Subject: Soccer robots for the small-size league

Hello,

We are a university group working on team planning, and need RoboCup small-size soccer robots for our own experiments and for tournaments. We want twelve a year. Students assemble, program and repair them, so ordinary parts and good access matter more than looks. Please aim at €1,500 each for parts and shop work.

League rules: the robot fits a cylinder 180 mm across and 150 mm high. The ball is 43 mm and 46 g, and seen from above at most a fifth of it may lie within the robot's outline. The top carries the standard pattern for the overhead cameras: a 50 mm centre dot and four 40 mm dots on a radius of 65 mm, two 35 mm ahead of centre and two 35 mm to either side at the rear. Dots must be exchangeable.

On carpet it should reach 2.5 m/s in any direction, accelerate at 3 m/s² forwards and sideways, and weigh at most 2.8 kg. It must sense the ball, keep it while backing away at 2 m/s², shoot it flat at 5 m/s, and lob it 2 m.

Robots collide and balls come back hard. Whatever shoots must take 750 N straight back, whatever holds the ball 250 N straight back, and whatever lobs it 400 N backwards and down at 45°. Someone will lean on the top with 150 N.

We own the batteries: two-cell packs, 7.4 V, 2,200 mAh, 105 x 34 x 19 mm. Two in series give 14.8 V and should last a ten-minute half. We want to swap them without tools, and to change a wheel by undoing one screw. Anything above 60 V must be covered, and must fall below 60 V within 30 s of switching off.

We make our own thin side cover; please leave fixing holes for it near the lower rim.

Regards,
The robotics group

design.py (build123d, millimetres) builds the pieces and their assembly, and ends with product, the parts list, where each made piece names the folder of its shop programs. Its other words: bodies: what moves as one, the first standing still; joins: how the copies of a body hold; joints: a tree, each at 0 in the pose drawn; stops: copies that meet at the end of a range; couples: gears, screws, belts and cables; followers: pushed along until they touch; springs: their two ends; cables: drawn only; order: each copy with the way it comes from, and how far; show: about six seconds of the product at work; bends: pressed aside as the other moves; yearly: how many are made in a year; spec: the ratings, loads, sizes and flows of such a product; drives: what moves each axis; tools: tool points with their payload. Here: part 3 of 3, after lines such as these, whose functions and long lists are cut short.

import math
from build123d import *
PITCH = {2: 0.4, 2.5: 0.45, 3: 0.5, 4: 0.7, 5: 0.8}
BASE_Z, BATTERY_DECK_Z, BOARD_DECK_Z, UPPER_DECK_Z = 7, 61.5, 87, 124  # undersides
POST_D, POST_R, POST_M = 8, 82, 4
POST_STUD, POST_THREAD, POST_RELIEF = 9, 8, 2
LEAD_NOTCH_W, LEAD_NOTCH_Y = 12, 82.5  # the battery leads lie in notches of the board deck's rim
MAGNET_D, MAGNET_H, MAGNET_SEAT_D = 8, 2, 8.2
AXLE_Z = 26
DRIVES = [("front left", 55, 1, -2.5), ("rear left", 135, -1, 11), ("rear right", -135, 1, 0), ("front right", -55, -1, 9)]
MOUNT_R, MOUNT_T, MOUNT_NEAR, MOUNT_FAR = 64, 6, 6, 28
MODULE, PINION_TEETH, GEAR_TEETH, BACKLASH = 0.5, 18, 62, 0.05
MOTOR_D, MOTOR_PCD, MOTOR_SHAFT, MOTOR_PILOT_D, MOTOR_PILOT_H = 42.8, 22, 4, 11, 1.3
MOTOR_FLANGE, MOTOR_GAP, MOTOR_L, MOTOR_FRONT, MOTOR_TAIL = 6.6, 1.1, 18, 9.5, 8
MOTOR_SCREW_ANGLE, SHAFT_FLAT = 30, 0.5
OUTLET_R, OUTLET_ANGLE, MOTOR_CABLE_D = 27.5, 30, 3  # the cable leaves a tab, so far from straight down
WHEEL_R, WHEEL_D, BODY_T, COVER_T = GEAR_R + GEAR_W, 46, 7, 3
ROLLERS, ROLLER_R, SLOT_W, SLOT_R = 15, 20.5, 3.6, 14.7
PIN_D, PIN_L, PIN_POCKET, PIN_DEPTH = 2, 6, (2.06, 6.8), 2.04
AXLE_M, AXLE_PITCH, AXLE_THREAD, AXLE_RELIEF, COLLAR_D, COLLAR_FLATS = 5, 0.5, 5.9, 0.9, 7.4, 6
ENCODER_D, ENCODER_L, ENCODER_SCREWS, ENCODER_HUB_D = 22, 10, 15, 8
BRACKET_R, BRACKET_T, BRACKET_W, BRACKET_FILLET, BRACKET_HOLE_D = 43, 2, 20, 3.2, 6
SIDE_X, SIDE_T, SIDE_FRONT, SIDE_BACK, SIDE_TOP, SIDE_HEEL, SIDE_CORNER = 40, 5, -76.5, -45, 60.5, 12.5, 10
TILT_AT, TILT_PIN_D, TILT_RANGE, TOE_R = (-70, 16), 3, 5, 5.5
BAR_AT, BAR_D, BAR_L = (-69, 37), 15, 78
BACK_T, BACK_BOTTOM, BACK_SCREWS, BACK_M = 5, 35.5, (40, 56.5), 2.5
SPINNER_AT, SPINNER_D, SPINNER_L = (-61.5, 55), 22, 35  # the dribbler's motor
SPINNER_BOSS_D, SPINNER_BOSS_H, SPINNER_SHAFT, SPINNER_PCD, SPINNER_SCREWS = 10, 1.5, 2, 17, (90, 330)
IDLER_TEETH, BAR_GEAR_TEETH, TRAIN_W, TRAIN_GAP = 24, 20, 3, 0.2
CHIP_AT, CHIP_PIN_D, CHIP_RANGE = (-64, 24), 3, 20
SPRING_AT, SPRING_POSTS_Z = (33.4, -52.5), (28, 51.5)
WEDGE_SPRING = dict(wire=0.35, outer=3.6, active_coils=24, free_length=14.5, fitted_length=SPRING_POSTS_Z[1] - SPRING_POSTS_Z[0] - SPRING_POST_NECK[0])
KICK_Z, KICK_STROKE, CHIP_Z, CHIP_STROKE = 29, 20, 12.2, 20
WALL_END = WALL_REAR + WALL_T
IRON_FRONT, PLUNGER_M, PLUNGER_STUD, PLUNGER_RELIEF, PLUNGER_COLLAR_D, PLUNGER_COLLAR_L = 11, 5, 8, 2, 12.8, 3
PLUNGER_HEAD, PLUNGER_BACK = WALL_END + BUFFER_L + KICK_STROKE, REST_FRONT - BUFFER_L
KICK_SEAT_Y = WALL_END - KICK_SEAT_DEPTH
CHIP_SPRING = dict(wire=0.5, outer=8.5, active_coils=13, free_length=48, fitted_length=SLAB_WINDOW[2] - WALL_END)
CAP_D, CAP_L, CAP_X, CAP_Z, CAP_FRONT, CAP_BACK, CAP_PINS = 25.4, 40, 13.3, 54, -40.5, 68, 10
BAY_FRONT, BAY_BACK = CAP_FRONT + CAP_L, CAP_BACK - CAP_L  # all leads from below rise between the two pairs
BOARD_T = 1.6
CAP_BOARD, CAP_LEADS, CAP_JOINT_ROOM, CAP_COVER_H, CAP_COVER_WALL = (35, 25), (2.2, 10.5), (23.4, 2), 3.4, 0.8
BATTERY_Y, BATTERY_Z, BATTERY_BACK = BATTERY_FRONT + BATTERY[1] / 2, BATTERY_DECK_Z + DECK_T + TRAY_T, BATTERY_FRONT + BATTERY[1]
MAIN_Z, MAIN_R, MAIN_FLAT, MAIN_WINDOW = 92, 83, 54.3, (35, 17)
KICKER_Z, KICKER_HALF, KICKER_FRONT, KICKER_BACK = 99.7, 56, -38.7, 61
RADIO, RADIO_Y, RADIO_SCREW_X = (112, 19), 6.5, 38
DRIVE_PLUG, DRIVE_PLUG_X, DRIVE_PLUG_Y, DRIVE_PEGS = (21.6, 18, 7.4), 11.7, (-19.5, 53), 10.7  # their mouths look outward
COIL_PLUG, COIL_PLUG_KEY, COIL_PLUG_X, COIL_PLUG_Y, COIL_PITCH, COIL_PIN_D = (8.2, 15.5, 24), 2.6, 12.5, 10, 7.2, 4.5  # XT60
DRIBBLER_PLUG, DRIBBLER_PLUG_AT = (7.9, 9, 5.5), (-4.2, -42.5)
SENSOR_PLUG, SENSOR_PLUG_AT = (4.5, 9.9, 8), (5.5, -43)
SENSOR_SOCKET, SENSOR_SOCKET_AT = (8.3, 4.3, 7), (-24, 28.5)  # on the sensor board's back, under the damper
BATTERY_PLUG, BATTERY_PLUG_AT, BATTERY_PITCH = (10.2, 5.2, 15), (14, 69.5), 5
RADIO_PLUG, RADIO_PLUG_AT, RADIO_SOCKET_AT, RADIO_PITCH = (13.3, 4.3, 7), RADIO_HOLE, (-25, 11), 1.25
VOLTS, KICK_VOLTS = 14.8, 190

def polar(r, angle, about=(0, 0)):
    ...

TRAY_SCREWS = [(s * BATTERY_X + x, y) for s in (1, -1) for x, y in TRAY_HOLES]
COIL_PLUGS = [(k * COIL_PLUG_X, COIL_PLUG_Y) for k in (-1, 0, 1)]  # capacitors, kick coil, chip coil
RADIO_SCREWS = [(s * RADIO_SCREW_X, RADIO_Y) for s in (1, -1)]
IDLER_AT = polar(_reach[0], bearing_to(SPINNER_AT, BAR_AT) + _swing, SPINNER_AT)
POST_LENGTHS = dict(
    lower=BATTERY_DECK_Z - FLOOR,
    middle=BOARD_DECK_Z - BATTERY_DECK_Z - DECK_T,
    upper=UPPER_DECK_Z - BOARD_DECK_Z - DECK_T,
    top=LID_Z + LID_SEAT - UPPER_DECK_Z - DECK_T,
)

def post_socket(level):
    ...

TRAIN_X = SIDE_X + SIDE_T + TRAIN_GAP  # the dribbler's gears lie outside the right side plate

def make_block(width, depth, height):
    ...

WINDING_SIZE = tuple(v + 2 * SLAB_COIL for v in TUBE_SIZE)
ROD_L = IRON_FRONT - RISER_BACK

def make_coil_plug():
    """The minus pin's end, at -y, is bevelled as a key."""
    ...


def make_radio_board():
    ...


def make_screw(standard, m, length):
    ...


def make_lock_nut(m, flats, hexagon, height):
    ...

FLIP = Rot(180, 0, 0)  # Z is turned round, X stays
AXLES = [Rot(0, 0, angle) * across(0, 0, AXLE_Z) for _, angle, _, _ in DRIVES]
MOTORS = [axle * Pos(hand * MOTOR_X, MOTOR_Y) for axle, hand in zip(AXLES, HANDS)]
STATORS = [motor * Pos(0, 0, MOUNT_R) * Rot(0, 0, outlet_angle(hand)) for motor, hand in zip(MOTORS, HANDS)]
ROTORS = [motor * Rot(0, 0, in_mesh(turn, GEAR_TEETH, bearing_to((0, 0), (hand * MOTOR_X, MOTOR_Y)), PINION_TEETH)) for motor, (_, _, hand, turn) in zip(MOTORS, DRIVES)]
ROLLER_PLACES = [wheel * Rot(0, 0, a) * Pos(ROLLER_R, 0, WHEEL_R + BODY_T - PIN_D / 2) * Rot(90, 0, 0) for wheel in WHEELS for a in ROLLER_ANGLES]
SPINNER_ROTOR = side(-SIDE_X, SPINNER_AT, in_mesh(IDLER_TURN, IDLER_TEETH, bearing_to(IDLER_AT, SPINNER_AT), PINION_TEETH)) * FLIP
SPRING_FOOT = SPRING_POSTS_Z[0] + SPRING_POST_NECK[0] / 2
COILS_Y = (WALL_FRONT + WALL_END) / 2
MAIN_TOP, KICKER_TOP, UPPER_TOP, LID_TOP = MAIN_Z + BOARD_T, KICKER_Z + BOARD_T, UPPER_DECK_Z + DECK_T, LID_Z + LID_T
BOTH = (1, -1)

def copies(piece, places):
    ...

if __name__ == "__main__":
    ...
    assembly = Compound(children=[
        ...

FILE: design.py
        *copies(make_coil_plug(), [Pos(*p, KICKER_Z) * Rot(0, 0, turn) * FLIP for p, turn in zip(COIL_PLUGS, (180, 0, 0))]),  # Coil plug
        *copies(make_block(*BATTERY_PLUG), [Pos(s * BATTERY_PLUG_AT[0], BATTERY_PLUG_AT[1], MAIN_TOP) for s in BOTH]),  # Battery plug
        *copies(make_block(*RADIO_PLUG), [Pos(*RADIO_PLUG_AT, MAIN_TOP), Pos(*RADIO_SOCKET_AT, UPPER_TOP + BOARD_T)]),  # Radio plug
        Pos(0, RADIO_Y, UPPER_TOP) * make_radio_board(),  # Radio board-1
        *copies(make_screw("ISO7380", 2.5, 8), [Pos(*p, UPPER_TOP + BOARD_T) for p in RADIO_SCREWS]),  # Radio screw
        *copies(make_lock_nut(2.5, 5, 2, 2.75), [Pos(*p, UPPER_DECK_Z) * FLIP for p in RADIO_SCREWS]),  # Radio nut
    ])


# ================================================================ the product
def some(name, count, first=1):
    return [f"{name}-{first + k}" for k in range(count)]


def share(name, each, k):
    """The copies that belong to the k-th drive, or side."""
    return some(name, each, each * k + 1)


def spot(place, x=0, y=0, z=0):
    return [round(v, 4) for v in (place * Pos(x, y, z)).position]


def way(place, x=0, y=0, z=1):
    return [round(v, 6) for v in (place * Pos(x, y, z)).position - place.position]


def put(names, comes=None, travel=20, **more):
    step = {"put": [names] if isinstance(names, str) else names, **more}
    return {**step, "from": comes, "travel": travel} if comes else step


def group(name, *steps):
    return {"group": name, "steps": list(steps)}


def cable(d, finish, *corners, start="chassis", moving=1):
    """A lead through these corners, bent with a radius of three diameters or more; its first points go with the body start."""
    points = [Vector(c) for c in corners]
    ways = [(b - a).normalized() for a, b in zip(points, points[1:])]
    through = [(points[0], ways[0])]
    for k, (before, after) in enumerate(zip(ways, ways[1:]), 1):
        cut = 3.2 * d * math.tan(math.radians(before.get_angle(after)) / 2)
        through += [(points[k] - before * cut, before), (points[k] + after * cut, after)]
    through.append((points[-1], ways[-1]))
    return {"d": d, "finish": finish, "through": [[start if k < moving else "chassis", [round(v, 2) for v in p], [round(v, 3) for v in w]] for k, (p, w) in enumerate(through)]}


UP, DOWN, AHEAD, BEHIND, LEFT, RIGHT = [0, 0, 1], [0, 0, -1], [0, -1, 0], [0, 1, 0], [1, 0, 0], [-1, 0, 0]
NAMES = [name for name, *_ in DRIVES]
AL, AL7, STEEL, STAINLESS, BRASS, ACETAL = "aluminium 6061-T6", "aluminium 7075-T6", "free-cutting steel 11SMnPb30", "stainless steel 303", "brass C360", "acetal (POM)"
ALLOY, NITRILE = "alloy steel 42CrMo4", "rubber NBR"
DRIVE_MOTOR = "flat brushless motor 45 mm 12 V 30 W with Hall sensors"
DRIBBLER_MOTOR = "brushed DC motor 22 mm 12 V 14 W"
ENCODER = "magnetic quadrature encoder 22 mm 5 V 512 lines"  # it bears 0.3 of offset between case and shaft
STACKING = "board stacking connector 2 x 5, 2.54 mm, 3 A a pin"
GEAR_RATIO = GEAR_TEETH / PINION_TEETH


def made(name, material, finish, folder=None, **more):
    return name, {"folder": folder or name.lower().replace(" ", "_"), "material": material, "finish": finish, **more}


def bought(name, what, **more):
    return name, {"bought": what, **more}


def thread(male, d, start, end, pitch=None):
    return {"male": male, "d": d, "pitch": pitch or PITCH[d], "from": list(start), "to": list(end)}


def post_threads(level):
    top, (m, depth) = POST_LENGTHS[level], post_socket(level)
    stud = [thread(True, POST_M, (0, 0, -POST_RELIEF), (0, 0, -POST_STUD))] * (level != "lower")
    return stud + [thread(False, m, (0, 0, top), (0, 0, top - depth))]


def face_threads(m, depth, places):
    return [thread(False, m, (*p, 0), (*p, -depth)) for p in places]


AXLE_SEAT = [thread(False, AXLE_M, (0, 0, MOUNT_T), (0, 0, 0), AXLE_PITCH)]
PIECES = dict([
    made("Base plate", AL, "aluminium"),
    made("Battery deck", AL, "aluminium"),
    made("Board deck", "ABS", "#e6e6ec plastic"),
    made("Upper deck", "ABS", "#e6e6ec plastic"),
    *(made(f"{level.title()} post", AL, "aluminium", threads=post_threads(level)) for level in POST_LENGTHS),
    made("Lid frame", "ABS", "#34332f plastic"),
    made("Marker plate", "ABS", "#050505 plastic"),
    made("Team dot", "card", "#fffe42 card"),
    made("Green dot", "card", "#40ff40 card", "dot"),
    made("Magenta dot", "card", "#ff12ff card", "dot"),
    made("Motor mount A", AL, "aluminium", threads=AXLE_SEAT),
    made("Motor mount B", AL, "aluminium", threads=AXLE_SEAT),
    made("Drive pinion", BRASS, "brass"),
    made("Encoder bracket", AL, "aluminium"),
    made("Cable clip", ACETAL, "black plastic"),
    made("Axle", ALLOY, "blackened steel", threads=[thread(True, AXLE_M, (0, 0, -AXLE_RELIEF), (0, 0, -AXLE_THREAD), AXLE_PITCH)]),
    made("Wheel gear", STAINLESS, "stainless steel"),
    made("Wheel body", AL, "aluminium"),
    made("Wheel cover", AL, "aluminium"),
    made("Roller", AL, "aluminium"),
    made("Left foot block", AL7, "aluminium"),
    made("Right foot block", AL7, "aluminium"),
    made("Left side plate", AL7, "aluminium"),
    made("Right side plate", AL7, "aluminium"),
    made("Back plate", AL, "aluminium"),
    made("Bar shaft", ALLOY, "blackened steel"),
    made("Dribbler bar", "rubber NR", "black rubber"),
    made("Bar gear", BRASS, "brass"),
    made("Idler gear", BRASS, "brass"),
    made("Idler stud", STAINLESS, "stainless steel"),
    made("Dribbler pinion", BRASS, "brass"),
    made("Sensor shroud", "PA12", "black plastic"),  # dyed matt black
    made("Damper", NITRILE, "black rubber"),
    *(made(f"{name} buffer", NITRILE, "black rubber") for name in ("Kick", "Chip", "Rest")),
    made("Chip wedge", AL7, "aluminium"),
    made("Spring post", STAINLESS, "stainless steel"),
    made("Wedge spring", "spring steel", "steel"),
    made("Kick plate", AL7, "aluminium"),
    made("Kick rod", AL7, "aluminium", threads=[thread(False, PLUNGER_M, (0, 0, ROD_L), (0, 0, ROD_L - PLUNGER_STUD - 2))]),
    made("Kick plunger", STEEL, "blackened steel", threads=[thread(True, PLUNGER_M, (0, 0, -PLUNGER_RELIEF), (0, 0, -PLUNGER_STUD))]),
    made("Kick bobbin", ACETAL, "white plastic"),
    made("Kick spring", "spring steel", "steel"),
    made("Chip plunger", "mild steel S235", "blackened steel"),
    made("Chip nose", AL7, "aluminium"),
    made("Spring tongue", "mild steel S235", "blackened steel"),
    made("Chip bobbin", "PA12", "white plastic"),
    made("Chip spring", "spring steel", "steel"),
    made("Coil guard", "PA12", "dark grey plastic"),
    made("Kicker wall", AL, "aluminium"),
    made("Kicker cheek", AL, "aluminium"),
    made("Plunger rest", AL, "aluminium"),
    made("Capacitor holder", "PA12", "dark grey plastic"),
    made("Terminal cover", "PA12", "dark grey plastic"),
    made("Battery tray", "PA12", "#2a5aa8 plastic"),
    made("Battery stop", "PA12", "dark grey plastic"),
    *(made(f"Battery {name}", "foam", "dark grey foam") for name in ("foam", "pad")),  # open-cell polyurethane, 15 kPa at a third's squeeze
    made("Short spacer", ACETAL, "black plastic"),
    made("Long spacer", ACETAL, "black plastic"),
    made("Left connector block", "PA12", "#262626 plastic"),
    made("Right connector block", "PA12", "#262626 plastic"),
    made("Kicker hood", "PA12", "#2b2b2a plastic"),
    *(made(name, "FR4", "#0a8a0a plastic") for name in ("Main board", "Kicker board", "Radio board", "Capacitor board")),
    made("Ball sensor board", "FR4", "black plastic"),
    bought("Drive stator", DRIVE_MOTOR, finish="aluminium", grams=50, threads=face_threads(3, 5, [polar(MOTOR_PCD / 2, MOTOR_SCREW_ANGLE + 120 * k) for k in range(3)])),
    bought("Drive rotor", DRIVE_MOTOR, finish="steel", grams=32),
    bought("Encoder case", ENCODER, finish="black plastic", grams=4, threads=face_threads(2, 5, [(0, s * ENCODER_SCREWS / 2) for s in BOTH])),
    bought("Encoder disc", ENCODER, finish="aluminium", grams=0.6),
    bought("Dribbler motor", DRIBBLER_MOTOR, finish="#b4b4ac paint", grams=52, threads=face_threads(2, 4, [polar(SPINNER_PCD / 2, 180 - SPINNER_SCREWS[0] + 120 * k) for k in range(3)])),
    bought("Dribbler motor cap", DRIBBLER_MOTOR, finish="#22252c plastic", grams=2),
    bought("Dribbler rotor", DRIBBLER_MOTOR, finish="stainless steel", grams=1.2),
    bought("Kick coil", "solenoid coil of enamelled copper wire 0.6 mm, 430 turns, 1.4 ohm, 200 V pulsed, varnished and taped", finish="copper", material="copper", grams=58),
    bought("Chip coil", "solenoid coil of enamelled copper wire 0.56 mm, 215 turns, 1.15 ohm, 200 V pulsed, varnished and taped", finish="copper", material="copper", grams=36),
    bought("Capacitor", "snap-in electrolytic capacitor 1200 uF 200 V, 25 x 40", finish="#77741a plastic", grams=32),
    bought("Battery", "lithium-polymer battery 2S 7.4 V 2200 mAh 25C with protection and thermistor", finish="#2a5aa8 plastic", grams=128),
    bought("Tyre", "O-ring of 2 mm cord, bore 6.5 stretched to 7", finish="#55554f rubber", material=NITRILE, grams=0.1),
    *(bought(name, f"hardened and ground dowel pin {size}, ISO 8734", finish="steel", material="bearing steel 100Cr6", grams=grams) for name, size, grams in (
        ("Tilt pin", "3 x 8", 0.44), ("Chip pin", "3 x 8", 0.44), ("Tilt stop pin", "2 x 8", 0.2), ("Bracket pin", "2.5 x 8", 0.3))),
    bought("Magnet", f"MAGNET {MAGNET_D}x{MAGNET_H}"),
    bought("Wheel bearing inner", "BEARING 695"),
    bought("Wheel bearing outer", "BEARING 695"),
    bought("Bar bearing inner", "BEARING 684"),
    bought("Bar bearing outer", "BEARING 684"),
    bought("Idler bearing inner", "BEARING 683"),
    bought("Idler bearing outer", "BEARING 683"),
    bought("Idler shim", "steel shim ring 3 x 4 x 0.2", finish="steel", material="spring steel", grams=0.01),
    bought("Stack socket", STACKING, finish="black plastic", grams=0.6),
    bought("Stack header", STACKING, finish="black plastic", grams=0.5),
    bought("Drive plug", "Micro-Fit 3.0 keyed plug and socket, 12 pins, 5 A", finish="black plastic", material="PA6", grams=4),
    bought("Dribbler plug", "JST PH keyed plug and socket, 2 pins, 2 A", finish="white plastic", grams=0.4),
    bought("Sensor plug", "JST PH keyed plug and socket, 4 pins", finish="white plastic", grams=0.5),
    bought("Coil plug", "XT60 keyed plug and socket, 2 gold pins, 500 V, 60 A, 180 A in bursts", finish="yellow plastic", grams=7),
    bought("Battery plug", "XT30 keyed plug and socket, 2 pins, 15 A", finish="yellow plastic", grams=2),
    bought("Sensor socket", "JST GH keyed plug and socket, 4 pins", finish="white plastic", grams=0.2),
    bought("Radio plug", "JST GH keyed plug and socket, 8 pins", finish="white plastic", grams=0.4),

    # Every thread in metal is set with medium threadlocker, but for the posts, the board stack, the lid and the thumb screws
    *(bought(name, what, finish="stainless steel") for name, what in {
        "Base screw": "ISO10642 M3x10", "Bracket screw": "ISO4762 M3x30", "Foot screw": "ISO10642 M2x8", "Post screw": "ISO10642 M4x10", "Deck screw": "ISO10642 M3x10",
        "Motor screw": "ISO10642 M3x10", "Pinion set screw": "ISO4026 M2x2", "Encoder screw": "ISO10642 M2x6", "Axle washer": "ISO7089 M2.5", "Axle screw": "ISO4762 M2.5x6",
        "Roller pin": "ISO2338 2x6", "Side screw": "ISO7380 M2.5x10", "Dribbler set screw": "ISO4026 M2x3",
        "Dribbler motor screw": "ISO10642 M2x8", "Sensor screw": "ISO4762 M2x8", "Wall screw": "ISO4762 M3x12", "Guard screw": "ISO10642 M2x4",
        "Holder screw": "ISO7380 M3x10", "Stack screw": "ISO10642 M3x20", "Radio screw": "ISO7380 M2.5x8", "Radio nut": "ISO10511 M2.5"}.items()),
    bought("Wheel screw", "ISO10642 M2.5x12", finish="blackened steel"),
    bought("Kick plate screw", "ISO10642 M4x12", finish="blackened steel"),  # class 10.9
    bought("Lid screw", "ISO10642 M3x10", finish="blackened steel"),
    bought("Tray screw", "nylon countersunk screw M2x4", finish="white plastic", material="PA6", threads=[thread(True, 2, (0, 0, -1.3), (0, 0, -4))]),
    bought("Thumb screw", "knurled thumb screw DIN 653 M3x10", finish="stainless steel", material=STAINLESS, grams=2.7, threads=[thread(True, 3, (0, 0, 0), (0, 0, -10))]),
    bought("Deck nut", "CLINCH M3"),
    bought("Hood insert", "INSERT M3x4"),
])

BODIES = {
    "chassis": ["Base plate-1"],
    "dribbler frame": ["Left side plate-1", "Right side plate-1", "Back plate-1", *some("Side screw", 4), *some("Bar bearing outer", 2), "Dribbler motor-1", "Dribbler motor cap-1",
                       *some("Dribbler motor screw", 2), "Idler stud-1", "Idler shim-1", "Idler bearing inner-1", "Ball sensor board-1", "Sensor socket-1", "Sensor shroud-1", *some("Sensor screw", 2),
                       *some("Chip pin", 2), "Spring post-2", "Wedge spring-1"],
    "bar": ["Bar shaft-1", "Dribbler bar-1", "Bar gear-1", *some("Bar bearing inner", 2)],
    "idler": ["Idler gear-1", "Idler bearing outer-1"],
    "dribbler rotor": ["Dribbler rotor-1", "Dribbler pinion-1", "Dribbler set screw-1"],
    "kicker": ["Kick plunger-1", "Kick rod-1", "Kick plate-1", "Kick plate screw-1"],
    "chip plunger": ["Chip plunger-1", "Chip nose-1", "Spring tongue-1"],
    "chip wedge": ["Chip wedge-1", "Spring post-1"],
}
JOINTS = [
    {"name": "dribbler tilt", "type": "hinge", "on": "chassis", "moves": "dribbler frame", "at": [0, *TILT_AT], "axis": RIGHT, "range": [0, TILT_RANGE], "holds_by": ["Damper-1", "Back plate-1"]},
    {"name": "dribbler bar", "type": "hinge", "on": "dribbler frame", "moves": "bar", "at": [0, *BAR_AT], "axis": LEFT},
    {"name": "idler", "type": "hinge", "on": "dribbler frame", "moves": "idler", "at": [-TRAIN_X, *IDLER_AT], "axis": LEFT},
    {"name": "dribbler rotor", "type": "hinge", "on": "dribbler frame", "moves": "dribbler rotor", "at": [-SIDE_X, *SPINNER_AT], "axis": LEFT},
    {"name": "kick", "type": "slide", "on": "chassis", "moves": "kicker", "at": [0, COILS_Y, KICK_Z], "axis": AHEAD, "range": [0, KICK_STROKE]},
    {"name": "chip", "type": "slide", "on": "chassis", "moves": "chip plunger", "at": [0, COILS_Y, CHIP_Z], "axis": AHEAD, "range": [0, CHIP_STROKE]},
    {"name": "chip wedge", "type": "hinge", "on": "dribbler frame", "moves": "chip wedge", "at": [0, *CHIP_AT], "axis": RIGHT, "range": [0, CHIP_RANGE]},
]
COUPLES = [
    {"follows": "idler", "drive": "dribbler bar", "ratio": -BAR_GEAR_TEETH / IDLER_TEETH, "between": ["Idler gear-1", "Bar gear-1"]},
    {"follows": "dribbler rotor", "drive": "idler", "ratio": -IDLER_TEETH / PINION_TEETH, "between": ["Dribbler pinion-1", "Idler gear-1"]},
]
# Motor 14 mN m rated and 20 at the driver's limit; a solenoid's rated pull is its mean over the stroke, from full capacitors
DRIVEN = [
    {"joint": "dribbler bar", "by": ["Dribbler motor-1", "Dribbler rotor-1"], "rated": 0.014, "peak": 0.02, "speed": 54000},
    {"joint": "kick", "by": ["Kick coil-1", "Kick plunger-1"], "rated": 110, "peak": 145, "speed": 6700},
    {"joint": "chip", "by": ["Chip coil-1", "Chip plunger-1"], "rated": 95, "peak": 150, "speed": 7000},
]
JOINS = [
    *([magnet, "Marker plate-1", "glue"] for magnet in some("Magnet", 3)),
    *([f"Magnet-{n}", f"Lid screw-{n}", "magnet"] for n in (1, 2, 3)),
    # The dots are only tacked, and are changed between matches
    *([piece, "Lid frame-1", "glue"] for piece in ("Team dot-1", *some("Green dot", 2), *some("Magenta dot", 2))),
    *([pin, block, "press"] for k, block in enumerate(("Left foot block-1", "Right foot block-1")) for pin in (f"Tilt pin-{k + 1}", f"Tilt stop pin-{k + 1}")),
    *([f"Chip pin-{k + 1}", plate, "press"] for k, plate in enumerate(("Left side plate-1", "Right side plate-1"))),
    ["Spring post-1", "Chip wedge-1", "press"],
    ["Spring post-2", "Back plate-1", "press"],
    ["Idler stud-1", "Right side plate-1", "press"],
    ["Idler bearing outer-1", "Idler gear-1", "press"],
    ["Bar gear-1", "Bar shaft-1", "press"],
    ["Dribbler bar-1", "Bar shaft-1", "glue"],
    *([ring, "Bar shaft-1", "glue"] for ring in some("Bar bearing inner", 2)),  # retaining compound
    *([pad, "Kicker wall-1", "glue"] for pad in some("Damper", 2)),
    *([pad, "Kicker wall-2", "glue"] for pad in (*some("Chip buffer", 2), "Kick buffer-1")),
    *([pad, "Base plate-1", "glue"] for pad in some("Chip buffer", 2, 3)),
    *([pad, "Plunger rest-1", "glue"] for pad in ("Kick buffer-2", "Rest buffer-1")),
    ["Kick coil-1", "Kick bobbin-1", "linked"],
    ["Chip coil-1", "Chip bobbin-1", "linked"],
    *([part, "Chip plunger-1", "glue"] for part in ("Chip nose-1", "Spring tongue-1")),
    *([cap, "Capacitor holder-1", "glue"] for cap in some("Capacitor", 4)),
    # The capacitors' snap-in pins, which are soldered, are not drawn
    *([cap, f"Capacitor board-{k + 1}", "solder"] for k in range(2) for cap in share("Capacitor", 2, k)),
    *([f"Terminal cover-{n}", f"Capacitor board-{n}", "glue"] for n in (1, 2)),
    *([f"Battery foam-{n}", f"Battery stop-{n}", "glue"] for n in (1, 2)),
    *([pad, "Board deck-1", "glue"] for pad in some("Battery pad", 2)),
    *([nut, "Battery deck-1", "press"] for nut in some("Deck nut", 2)),
    *([part, "Main board-1", "solder"] for part in (*some("Stack socket", 2), *some("Drive plug", 4), *some("Battery plug", 2), "Dribbler plug-1", "Sensor plug-1", "Radio plug-1")),
    *([part, "Kicker board-1", "solder"] for part in (*some("Stack header", 2), *some("Coil plug", 3))),
    ["Radio plug-2", "Radio board-1", "solder"],
    ["Sensor socket-1", "Ball sensor board-1", "solder"],
    *([insert, "Kicker hood-1", "press"] for insert in some("Hood insert", 4)),  # pressed in hot
]
DRIVE_STEPS, CABLES = [], []
for k, name in enumerate(NAMES):
    n, out, inward = k + 1, way(AXLES[k]), way(AXLES[k], z=-1)
    mount = f"Motor mount {'AB'[k % 2]}-{k // 2 + 1}"
    rings = [f"Wheel bearing {ring}-{2 * k + j}" for j in (1, 2) for ring in ("inner", "outer")]
    BODIES[f"{name} wheel"] = [f"Wheel body-{n}", f"Wheel cover-{n}", f"Wheel gear-{n}", *share("Wheel screw", 3, k), *rings[1::2], *share("Roller pin", ROLLERS, k)]
    BODIES[f"{name} rotor"] = [f"Drive rotor-{n}", f"Drive pinion-{n}", f"Pinion set screw-{n}", f"Encoder disc-{n}"]
    JOINTS += [
        {"name": f"{name} wheel", "type": "hinge", "on": "chassis", "moves": f"{name} wheel", "at": spot(AXLES[k], z=WHEEL_R + BODY_T / 2), "axis": out},
        {"name": f"{name} rotor", "type": "hinge", "on": "chassis", "moves": f"{name} rotor", "at": spot(MOTORS[k], z=MOUNT_R), "axis": out},
    ]
    COUPLES.append({"follows": f"{name} rotor", "drive": f"{name} wheel", "ratio": -GEAR_RATIO, "between": [f"Drive pinion-{n}", f"Wheel gear-{n}"]})
    # Motor 55 mN m rated and 125 at the driver's 5 A, through one spur stage
    DRIVEN.append({"joint": f"{name} wheel", "by": [f"Drive stator-{n}", f"Drive rotor-{n}"], "rated": 0.18, "peak": 0.41, "speed": 7200})
    JOINS += [[f"Encoder disc-{n}", f"Drive rotor-{n}", "press"], *([ring, f"Wheel body-{n}", "press"] for ring in rings[1::2]), *([pin, mount, "press"] for pin in share("Bracket pin", 2, k))]
    rollers = range(ROLLERS * k + 1, ROLLERS * n + 1)
    for j in rollers:
        place = ROLLER_PLACES[j - 1]
        BODIES[f"roller {j}"] = [f"Roller-{j}", f"Tyre-{j}"]
        JOINTS.append({"name": f"roller {j}", "type": "hinge", "on": f"{name} wheel", "moves": f"roller {j}", "at": spot(place), "axis": way(place)})
        DRIVE_STEPS.append(group(f"roller {j}", put(f"Roller-{j}"), put(f"Tyre-{j}", way(place), 4), put(f"Roller pin-{j}", way(place), 6)))
    DRIVE_STEPS += [
        group(f"{name} wheel", put(f"Wheel body-{n}"), put(rings[:2], inward, 6), put(rings[2:], out, 6), put([f"@roller {j}" for j in rollers], out, 10),
              put(f"Wheel cover-{n}", out, 8), put(f"Wheel gear-{n}", inward, 5), put(share("Wheel screw", 3, k), inward, 14)),
        group(f"{name} motor", put([f"Drive stator-{n}", f"Drive rotor-{n}"]), put(f"Drive pinion-{n}", out, 10), put(f"Pinion set screw-{n}", way(ROTORS[k], 1, 0, 0), 5)),
        group(f"{name} encoder", put(f"Encoder bracket-{n}"), put([f"Encoder case-{n}", f"Encoder disc-{n}"], inward, 14), put(share("Encoder screw", 2, k), out, 8)),
        group(f"{name} drive", put(mount), put(share("Bracket pin", 2, k), inward, 8), put(f"Axle-{n}", out, 8), put(f"@{name} motor", inward, 14), put(share("Motor screw", 3, k), out, 12),
              put(f"@{name} encoder", inward, 22), put(f"Cable clip-{n}", inward, 12), put(f"Bracket screw-{n}", inward, 32),
              put(f"@{name} wheel", out, 16), put(f"Axle washer-{n}", out, 5), put(f"Axle screw-{n}", out, 10)),
    ]

# Supply rails
#   14.8 V, 15 A fuse: two packs in series, through the battery plugs, the fuse and the main switch, which cuts every drive
#   5 V, 2 A: step-down converter on the main board, for Hall sensors and encoders
#   3.3 V, 0.5 A: regulator on the main board, for controller, gyroscope, radio and ball sensor
#   190 V: step-up charger on the kicker board, behind a 3 A fuse of its own, into 4 x 1200 uF; a second divider stops it at 196 V;
#          the capacitors light a lamp, and are dumped to under 60 V within 15 s of switching off
# Loads
#   wheel motors, 5 A peak: one L6235 each on the main board, which commutates and chops at that current; phases and Hall sensors in one cable to the drive plug
#   encoders: timer inputs of the controller; one cable each to the same plug
#   dribbler motor, 2 A peak: DRV8871 on the main board; red and black lead to the dribbler plug
#   kick coil 100 A and chip coil 135 A, for 8 ms (12 at most, if the controller hangs): one IGBT each on the kicker board; two leads each to a coil plug of its own
#   ball sensor and radio: controller pins; a four-core cable and eight single leads to their plugs
# Every lead from the chassis has a service loop, so that the electronics lift 35 mm while they are plugged in
PLUG_Z, LOOP_Z, LOOP_OUT, OUTLET_Z = MAIN_Z - DRIVE_PLUG[2] / 2, 71, 11, spot(STATORS[0], OUTLET_R)[2]
for k, (_, angle, hand, _) in enumerate(DRIVES):
    s, outward = math.copysign(1, angle), -1 if abs(angle) < 90 else 1
    mouth = DRIVE_PLUG_Y[outward > 0] + outward * DRIVE_PLUG[1] / 2
    outlet = lambda back: spot(STATORS[k], OUTLET_R, 0, -MOTOR_FLANGE - back)
    tail = lambda back: spot(MOTORS[k], 0, 4, BRACKET_R - ENCODER_L - back)
    loop = lambda low, high: [(s * low, mouth + outward * LOOP_OUT, LOOP_Z), (s * high, mouth + outward * LOOP_OUT, PLUG_Z), (s * high, mouth, PLUG_Z)]
    # The motor's cable goes through its clip and along the floor; both cables rise in the bay and run out over the capacitors
    if outward < 0:
        motor = [outlet(25), (s * 31, 8, OUTLET_Z), (s * 28, 6.5, 44.5), (s * 18, 10.5, 70)]
        encoder = [tail(4), (s * 30, 3, 47.5), (s * 21, 3.5, 58.5), (s * 21, 2.5, 70)]
    else:
        motor = [outlet(20.5), (s * 27, 10, OUTLET_Z), (s * 28, 14.5, 45), (s * 18, 14, 70)]
        encoder = [tail(7), (s * 29.5, 8, 55.5), (s * 21, 21.5, 63.5), (s * 21, 26, 71.5)]
    CABLES.append(cable(MOTOR_CABLE_D, "black rubber", outlet(0), *motor, *loop(18.5, 10)))
    CABLES.append(cable(2, "grey rubber", tail(0), *encoder, *loop(22, 19)))
_cap, _brush = SPINNER_L - SIDE_X, SPINNER_AT[1] + 8
_mouth = DRIBBLER_PLUG_AT[1] - DRIBBLER_PLUG[1] / 2
for finish, dx, dy in (("red rubber", -0.2, 0), ("black rubber", 0.2, 1.4)):
    CABLES.append(cable(1.3, finish, (_cap + 0.7, SPINNER_AT[0] + dy, _brush), (_cap + 1 + dx, SPINNER_AT[0] + dy, _brush + 8), (_cap + 1 + 4 * dx, SPINNER_AT[0] + dy, 85.5), (_cap + 1 + 4 * dx, _mouth - 5, 85.5),
                        (_cap + 1 + 4 * dx, _mouth, 88), start="dribbler frame"))
CABLES.append(cable(2, "grey rubber", *((SENSOR_SOCKET_AT[0], SIDE_BACK - BACK_T + SENSOR_SOCKET[2] + dy, SENSOR_SOCKET_AT[1]) for dy in (0, 4)), (-27, -30, 29), (-26.5, 10.5, 29), (-27, 10.5, 44), (-18.5, 11.5, 56), (-15, 10, 71.5),
                    (-10, -33, LOOP_Z), (*SENSOR_PLUG_AT, LOOP_Z), (*SENSOR_PLUG_AT, MAIN_Z - SENSOR_PLUG[2]), start="dribbler frame"))
# The coils' and capacitors' leads lie in S-bends between the two terminal covers; each plug's plus pin is the front one, but for the capacitors'
_plug, (_low, _middle, _high) = KICKER_Z - COIL_PLUG[2], (47, 57, 67)
(_bank_x, _), (_kick_x, _), (_chip_x, _) = COIL_PLUGS
_pins = [COIL_PLUG_Y + s * COIL_PITCH / 2 for s in (-1, 1)]
for finish, pin, y in zip(("red rubber", "black rubber"), _pins, (COIL_PLUG_Y - 1.2, COIL_PLUG_Y + 1.2)):
    CABLES.append(cable(1.5, finish, (7, y, KICK_Z + 8.5), (7, y, _low), (-14, y, _low), (-14, y, _middle), (9.5, y, _middle), (9.5, y, _high), (_kick_x, pin, _high), (_kick_x, pin, _plug)))
    CABLES.append(cable(1.5, finish, (_chip_x, pin, CHIP_Z + WINDING_SIZE[1] / 2 - 0.3), (_chip_x, pin, _low), (-14, pin, _low), (-14, pin, _middle), (_chip_x, pin, _middle), (_chip_x, pin, _plug)))
(_x, _dz), _front, _rear = CAP_LEADS, BAY_FRONT + BOARD_T, BAY_BACK - BOARD_T
for finish, z in (("red rubber", CAP_Z + _dz), ("black rubber", CAP_Z - _dz)):
    CABLES.append(cable(1.5, finish, (_x, _front, z), (_x, _rear, z)))  # these two join the boards
CABLES.append(cable(1.5, "red rubber", (-_x, _rear, CAP_Z + _dz), (-_x, 19.5, CAP_Z + _dz), (-_x, 19.5, _low), (_bank_x, 20, _low), (_bank_x, 20, 62), (_bank_x, _pins[1], 70), (_bank_x, _pins[1], _plug)))
CABLES.append(cable(1.5, "black rubber", (-_x, _rear, CAP_Z - _dz), (-_x, 17, CAP_Z - _dz), (-_x, 17, 54), (14, 17, 51), (14, 17, 62), (-6, 17, 62), (_bank_x, _pins[0], 63), (_bank_x, _pins[0], _plug)))
# The battery leads go round the rim of deck and board, to plugs on top
for s in BOTH:
    for finish, dx in (("red rubber", -BATTERY_PITCH / 2), ("black rubber", BATTERY_PITCH / 2)):
        start, x, top, rim = s * 28.5 + 0.8 * dx, s * BATTERY_PLUG_AT[0] + dx, MAIN_TOP + BATTERY_PLUG[2], LEAD_NOTCH_Y + 2.5
        CABLES.append(cable(2.3, finish, (start, BATTERY_BACK, 80), (start, BATTERY_BACK + 15, 80), (x, rim, 80), (x, rim, top + 8), (x, BATTERY_PLUG_AT[1], top + 8), (x, BATTERY_PLUG_AT[1], top)))
_top = UPPER_TOP + BOARD_T + RADIO_PLUG[2]
for j, finish in enumerate(["black rubber", "red rubber", *["grey rubber"] * 6]):
    dx = RADIO_PITCH * (j - 3.5)
    (x0, y0), (x1, y1) = ((x + dx, y) for x, y in (RADIO_SOCKET_AT, RADIO_PLUG_AT))
    CABLES.append(cable(0.8, finish, (x0, y0, _top), (x0, y0, _top + 4), (x1, y1, _top + 4), (x1, y1, MAIN_TOP + RADIO_PLUG[2])))

ORDER = [
    *DRIVE_STEPS,
    group("kick solenoid", put("Kick bobbin-1"), put("Kick coil-1", in_place="wound")),
    group("chip solenoid", put("Chip bobbin-1"), put("Chip coil-1", in_place="wound")),
    group("kick plunger", put("Kick plunger-1"), put("Kick rod-1", AHEAD, 12), put("Kick spring-1", AHEAD, 100)),
    group("chip spring", put("Spring tongue-1"), put("Chip spring-1", AHEAD, 25)),
    group("chip plunger", put("Chip plunger-1"), put("Chip nose-1", UP, 6), put("@chip spring", UP, 8)),
    group("kicker", put("Kicker wall-1"), put(some("Kicker cheek", 2), BEHIND), put(share("Wall screw", 4, 0), AHEAD, 14), put("@kick solenoid", BEHIND, 10), put("Kicker wall-2", BEHIND, 10),
          put(share("Wall screw", 4, 1), BEHIND, 14), put("@chip solenoid", DOWN, 20), put(some("Damper", 2), AHEAD), put([*some("Chip buffer", 2), "Kick buffer-1"], BEHIND),
          put("@kick plunger", BEHIND, 100), put("@chip plunger", BEHIND, 120), put("Kick plate-1", AHEAD), put("Kick plate screw-1", AHEAD, 14)),
    group("plunger rest", put("Plunger rest-1"), put(["Kick buffer-2", "Rest buffer-1"], AHEAD)),
    group("left side", put("Left side plate-1"), put("Chip pin-1", RIGHT, 8)),
    group("wedge", put("Chip wedge-1"), put("Spring post-1", RIGHT, 6)),
    group("idler", put("Idler gear-1"), put(["Idler bearing inner-1", "Idler bearing outer-1"], RIGHT, 5)),
    group("dribbler motor", put(["Dribbler motor-1", "Dribbler motor cap-1", "Dribbler rotor-1"]), put("Dribbler pinion-1", RIGHT, 10), put("Dribbler set screw-1", way(SPINNER_ROTOR, 1, 0, 0), 5)),
    group("bar", put("Bar shaft-1"), put("Dribbler bar-1", LEFT, 90), put(["Bar bearing inner-1", "Bar bearing outer-1"], LEFT, 8), put(["Bar bearing inner-2", "Bar bearing outer-2"], RIGHT, 10)),
    group("sensor board", put("Ball sensor board-1"), put("Sensor socket-1", BEHIND)),
    group("dribbler", put("Right side plate-1"), put("Chip pin-2", LEFT, 8),
          put("@dribbler motor", AHEAD, 30), put(some("Dribbler motor screw", 2), RIGHT, 10), put("Back plate-1", BEHIND), put(share("Side screw", 2, 1), RIGHT, 12),
          put("@wedge", LEFT, 8), put("@sensor board", AHEAD, 40), put("Sensor shroud-1", AHEAD, 40), put(some("Sensor screw", 2), AHEAD, 10),
          put("Wedge spring-1", AHEAD, 30), put("Spring post-2", AHEAD, 8), put("@bar", LEFT, 12), put("@left side", LEFT, 10),
          put(share("Side screw", 2, 0), LEFT, 12), put("Bar gear-1", RIGHT, 6), put("Idler shim-1", RIGHT, 6), put("@idler", RIGHT, 6), put("Idler stud-1", RIGHT, 10),
          group("left foot", put("Left foot block-1"), put(["Tilt pin-1", "Tilt stop pin-1"], RIGHT, 8)), put("@left foot", LEFT, 12),
          group("right foot", put("Right foot block-1"), put(["Tilt pin-2", "Tilt stop pin-2"], LEFT, 8)), put("@right foot", RIGHT, 12)),
    group("main board", put("Main board-1"), put([*some("Stack socket", 2), *some("Battery plug", 2), "Radio plug-1"], UP), put([*some("Drive plug", 4), "Dribbler plug-1", "Sensor plug-1"], DOWN)),
    group("kicker board", put("Kicker board-1"), put([*some("Stack header", 2), *some("Coil plug", 3)], DOWN)),
    group("hood", put("Kicker hood-1"), put(some("Hood insert", 4), DOWN, 6)),
    group("electronics", put("Board deck-1"), put(some("Battery pad", 2), DOWN), put(some("Short spacer", 4), UP), put("@main board", UP),
          put(["Left connector block-1", "Right connector block-1", *some("Long spacer", 2)], UP), put("@kicker board", UP, 30), put("@hood", UP), put(some("Stack screw", 4), DOWN, 22)),
    group("upper deck", put("Upper deck-1"), put("Radio board-1", UP), put("Radio plug-2", UP), put(some("Radio screw", 2), UP), put(some("Radio nut", 2), DOWN)),
    group("capacitor bank", put("Capacitor holder-1"), put(share("Capacitor", 2, 0), AHEAD, 45), put(share("Capacitor", 2, 1), BEHIND, 45),
          put("Capacitor board-1", path=[[0, 6, 0], [0, 0, 30]]), put("Capacitor board-2", path=[[0, -6, 0], [0, 0, 30]]),
          put("Terminal cover-1", path=[[0, 3, 0], [0, 0, 30]]), put("Terminal cover-2", path=[[0, -3, 0], [0, 0, 30]])),
    group("battery deck", put("Battery deck-1"), put(some("Deck nut", 2), DOWN, 5)),
    *(group(f"battery stop {n}", put(f"Battery stop-{n}"), put(f"Battery foam-{n}", AHEAD)) for n in (1, 2)),
    group("marker plate", put("Marker plate-1"), put(some("Magnet", 3), DOWN)),
    put("Base plate-1"),
    put(some("Chip buffer", 2, 3), UP),
    put("@kicker", UP, 45),
    put("@plunger rest", BEHIND, 30),
    put(some("Base screw", 6, 9), DOWN, 12),
    put("Coil guard-1", DOWN, 15),
    put(some("Guard screw", 4), DOWN, 8),
    put("@capacitor bank", UP, 30),
    put(some("Holder screw", 2), UP, 12),
    put("@dribbler", AHEAD, 50),
    put([*some("Base screw", 2, 15), *some("Foot screw", 2)], DOWN, 12),
    *(put(f"@{name} drive", way(axle), 65) for name, axle in zip(NAMES, AXLES)),
    put(some("Base screw", 8), DOWN, 12),
    put(some("Lower post", 3), UP, 60),
    put(some("Post screw", 3), DOWN, 12),
    put("@battery deck", UP),
    put(some("Deck screw", 8), UP, 12),
    put(some("Middle post", 3), UP, 12),
    put(some("Battery tray", 2), UP),
    put(some("Tray screw", len(TRAY_SCREWS)), UP, 8),
    put("@electronics", UP, 30),  # it is plugged in on the leads' service loops, before it is lowered
    put(some("Upper post", 3), UP, 20),
    put("@upper deck", UP),
    put(some("Top post", 3), UP, 12),
    put("Lid frame-1", UP),
    put(some("Lid screw", 3), UP, 12),
    put("@marker plate", UP),
    put(["Team dot-1", *some("Green dot", 2), *some("Magenta dot", 2)], UP),
    put(some("Battery", 2), BEHIND, 135),
    put([f"@battery stop {n}" for n in (1, 2)], BEHIND, 25),
    put(some("Thumb screw", 2), path=[[0, 0, 11], [0, 25, 0]]),
]


def driving(ahead, left, turn):
    """The wheels' angles after the robot has gone so far, in mm, and turned by so many degrees."""
    rim = [ahead * math.sin(math.radians(a)) - left * math.cos(math.radians(a)) - math.radians(turn) * (WHEEL_R + BODY_T - PIN_D / 2) for _, a, _, _ in DRIVES]
    return {f"{name} wheel": round(math.degrees(mm / AXLE_Z)) for name, mm in zip(NAMES, rim)}


product = {
    "name": "RoboCup small-size soccer robot",
    "yearly": 12,
    "pieces": PIECES,
    "bodies": BODIES,
    "joins": JOINS,
    "joints": JOINTS,
    "stops": [
        {"joint": "dribbler tilt", "at": 0, "between": ["Left side plate-1", "Tilt stop pin-1"]},
        {"joint": "dribbler tilt", "at": TILT_RANGE, "between": ["Left side plate-1", "Tilt stop pin-1"]},
        {"joint": "kick", "at": 0, "between": ["Kick plunger-1", "Kick buffer-2"]},
        {"joint": "kick", "at": KICK_STROKE, "between": ["Kick plunger-1", "Kick buffer-1"]},
        {"joint": "chip", "at": 0, "between": ["Chip plunger-1", "Rest buffer-1"]},
        {"joint": "chip", "at": CHIP_STROKE, "between": ["Chip plunger-1", "Chip buffer-1"]},
        {"joint": "chip wedge", "at": 0, "between": ["Chip wedge-1", "Back plate-1"]},
        {"joint": "chip wedge", "at": CHIP_RANGE, "between": ["Chip wedge-1", "Chip buffer-3"]},
    ],
    "couples": COUPLES,
    "followers": [{"joint": "chip wedge", "between": ["Chip wedge-1", "Chip nose-1"], "toward": -1}],
    "bends": [[damper, "Back plate-1"] for damper in some("Damper", 2)],
    "springs": [
        {"copy": "Kick spring-1", "from": ["chassis", [0, KICK_SEAT_Y, KICK_Z]], "to": ["kicker", [0, PLUNGER_HEAD, KICK_Z]]},
        {"copy": "Chip spring-1", "from": ["chassis", [0, WALL_END, CHIP_Z]], "to": ["chip plunger", [0, WALL_END + CHIP_SPRING["fitted_length"], CHIP_Z]]},
        {"copy": "Wedge spring-1", "from": ["chip wedge", [*SPRING_AT, SPRING_FOOT]], "to": ["dribbler frame", [*SPRING_AT, SPRING_FOOT + WEDGE_SPRING["fitted_length"]]]},
    ],
    "drives": DRIVEN,
    "tools": [{"on": "Dribbler bar-1", "at": [0, BAR_AT[0] - BAR_D / 2, BAR_AT[1]], "payload_kg": 0.046}],
    "cables": CABLES,
    "order": ORDER,
    "show": [
        {"move": {**driving(300, 0, 0), "dribbler bar": 1440}, "seconds": 1.5, "steady": True},
        {"move": {"dribbler tilt": TILT_RANGE, "dribbler bar": 1800}, "seconds": 0.4},
        {"move": {**driving(300, 0, 90), "dribbler tilt": 0, "dribbler bar": 2880}, "seconds": 1.2},
        {"move": {"kick": KICK_STROKE}, "seconds": 0.3},
        {"move": {"kick": 0}, "seconds": 0.5},
        {"move": {**driving(300, 200, 90), "dribbler bar": 3960}, "seconds": 1.2},
        {"move": {"chip": CHIP_STROKE}, "seconds": 0.4},
        {"move": {"chip": 0}, "seconds": 0.5},
    ],
    "spec": {
        "size": [180, 170, 148], "grams": 2500, "volts": VOLTS,
        # The ball's blow on the kick plate; a hard pass on the bar and on the wedge; a hand that leans on the lid
        "loads": [{"on": "Kick plate-1", "newtons": 750, "way": BEHIND}, {"on": "Dribbler bar-1", "newtons": 250, "way": BEHIND},
                  {"on": "Chip wedge-1", "newtons": 400, "way": [0, 0.707, -0.707]}, {"on": "Lid frame-1", "newtons": 150, "way": DOWN}],
    },
}
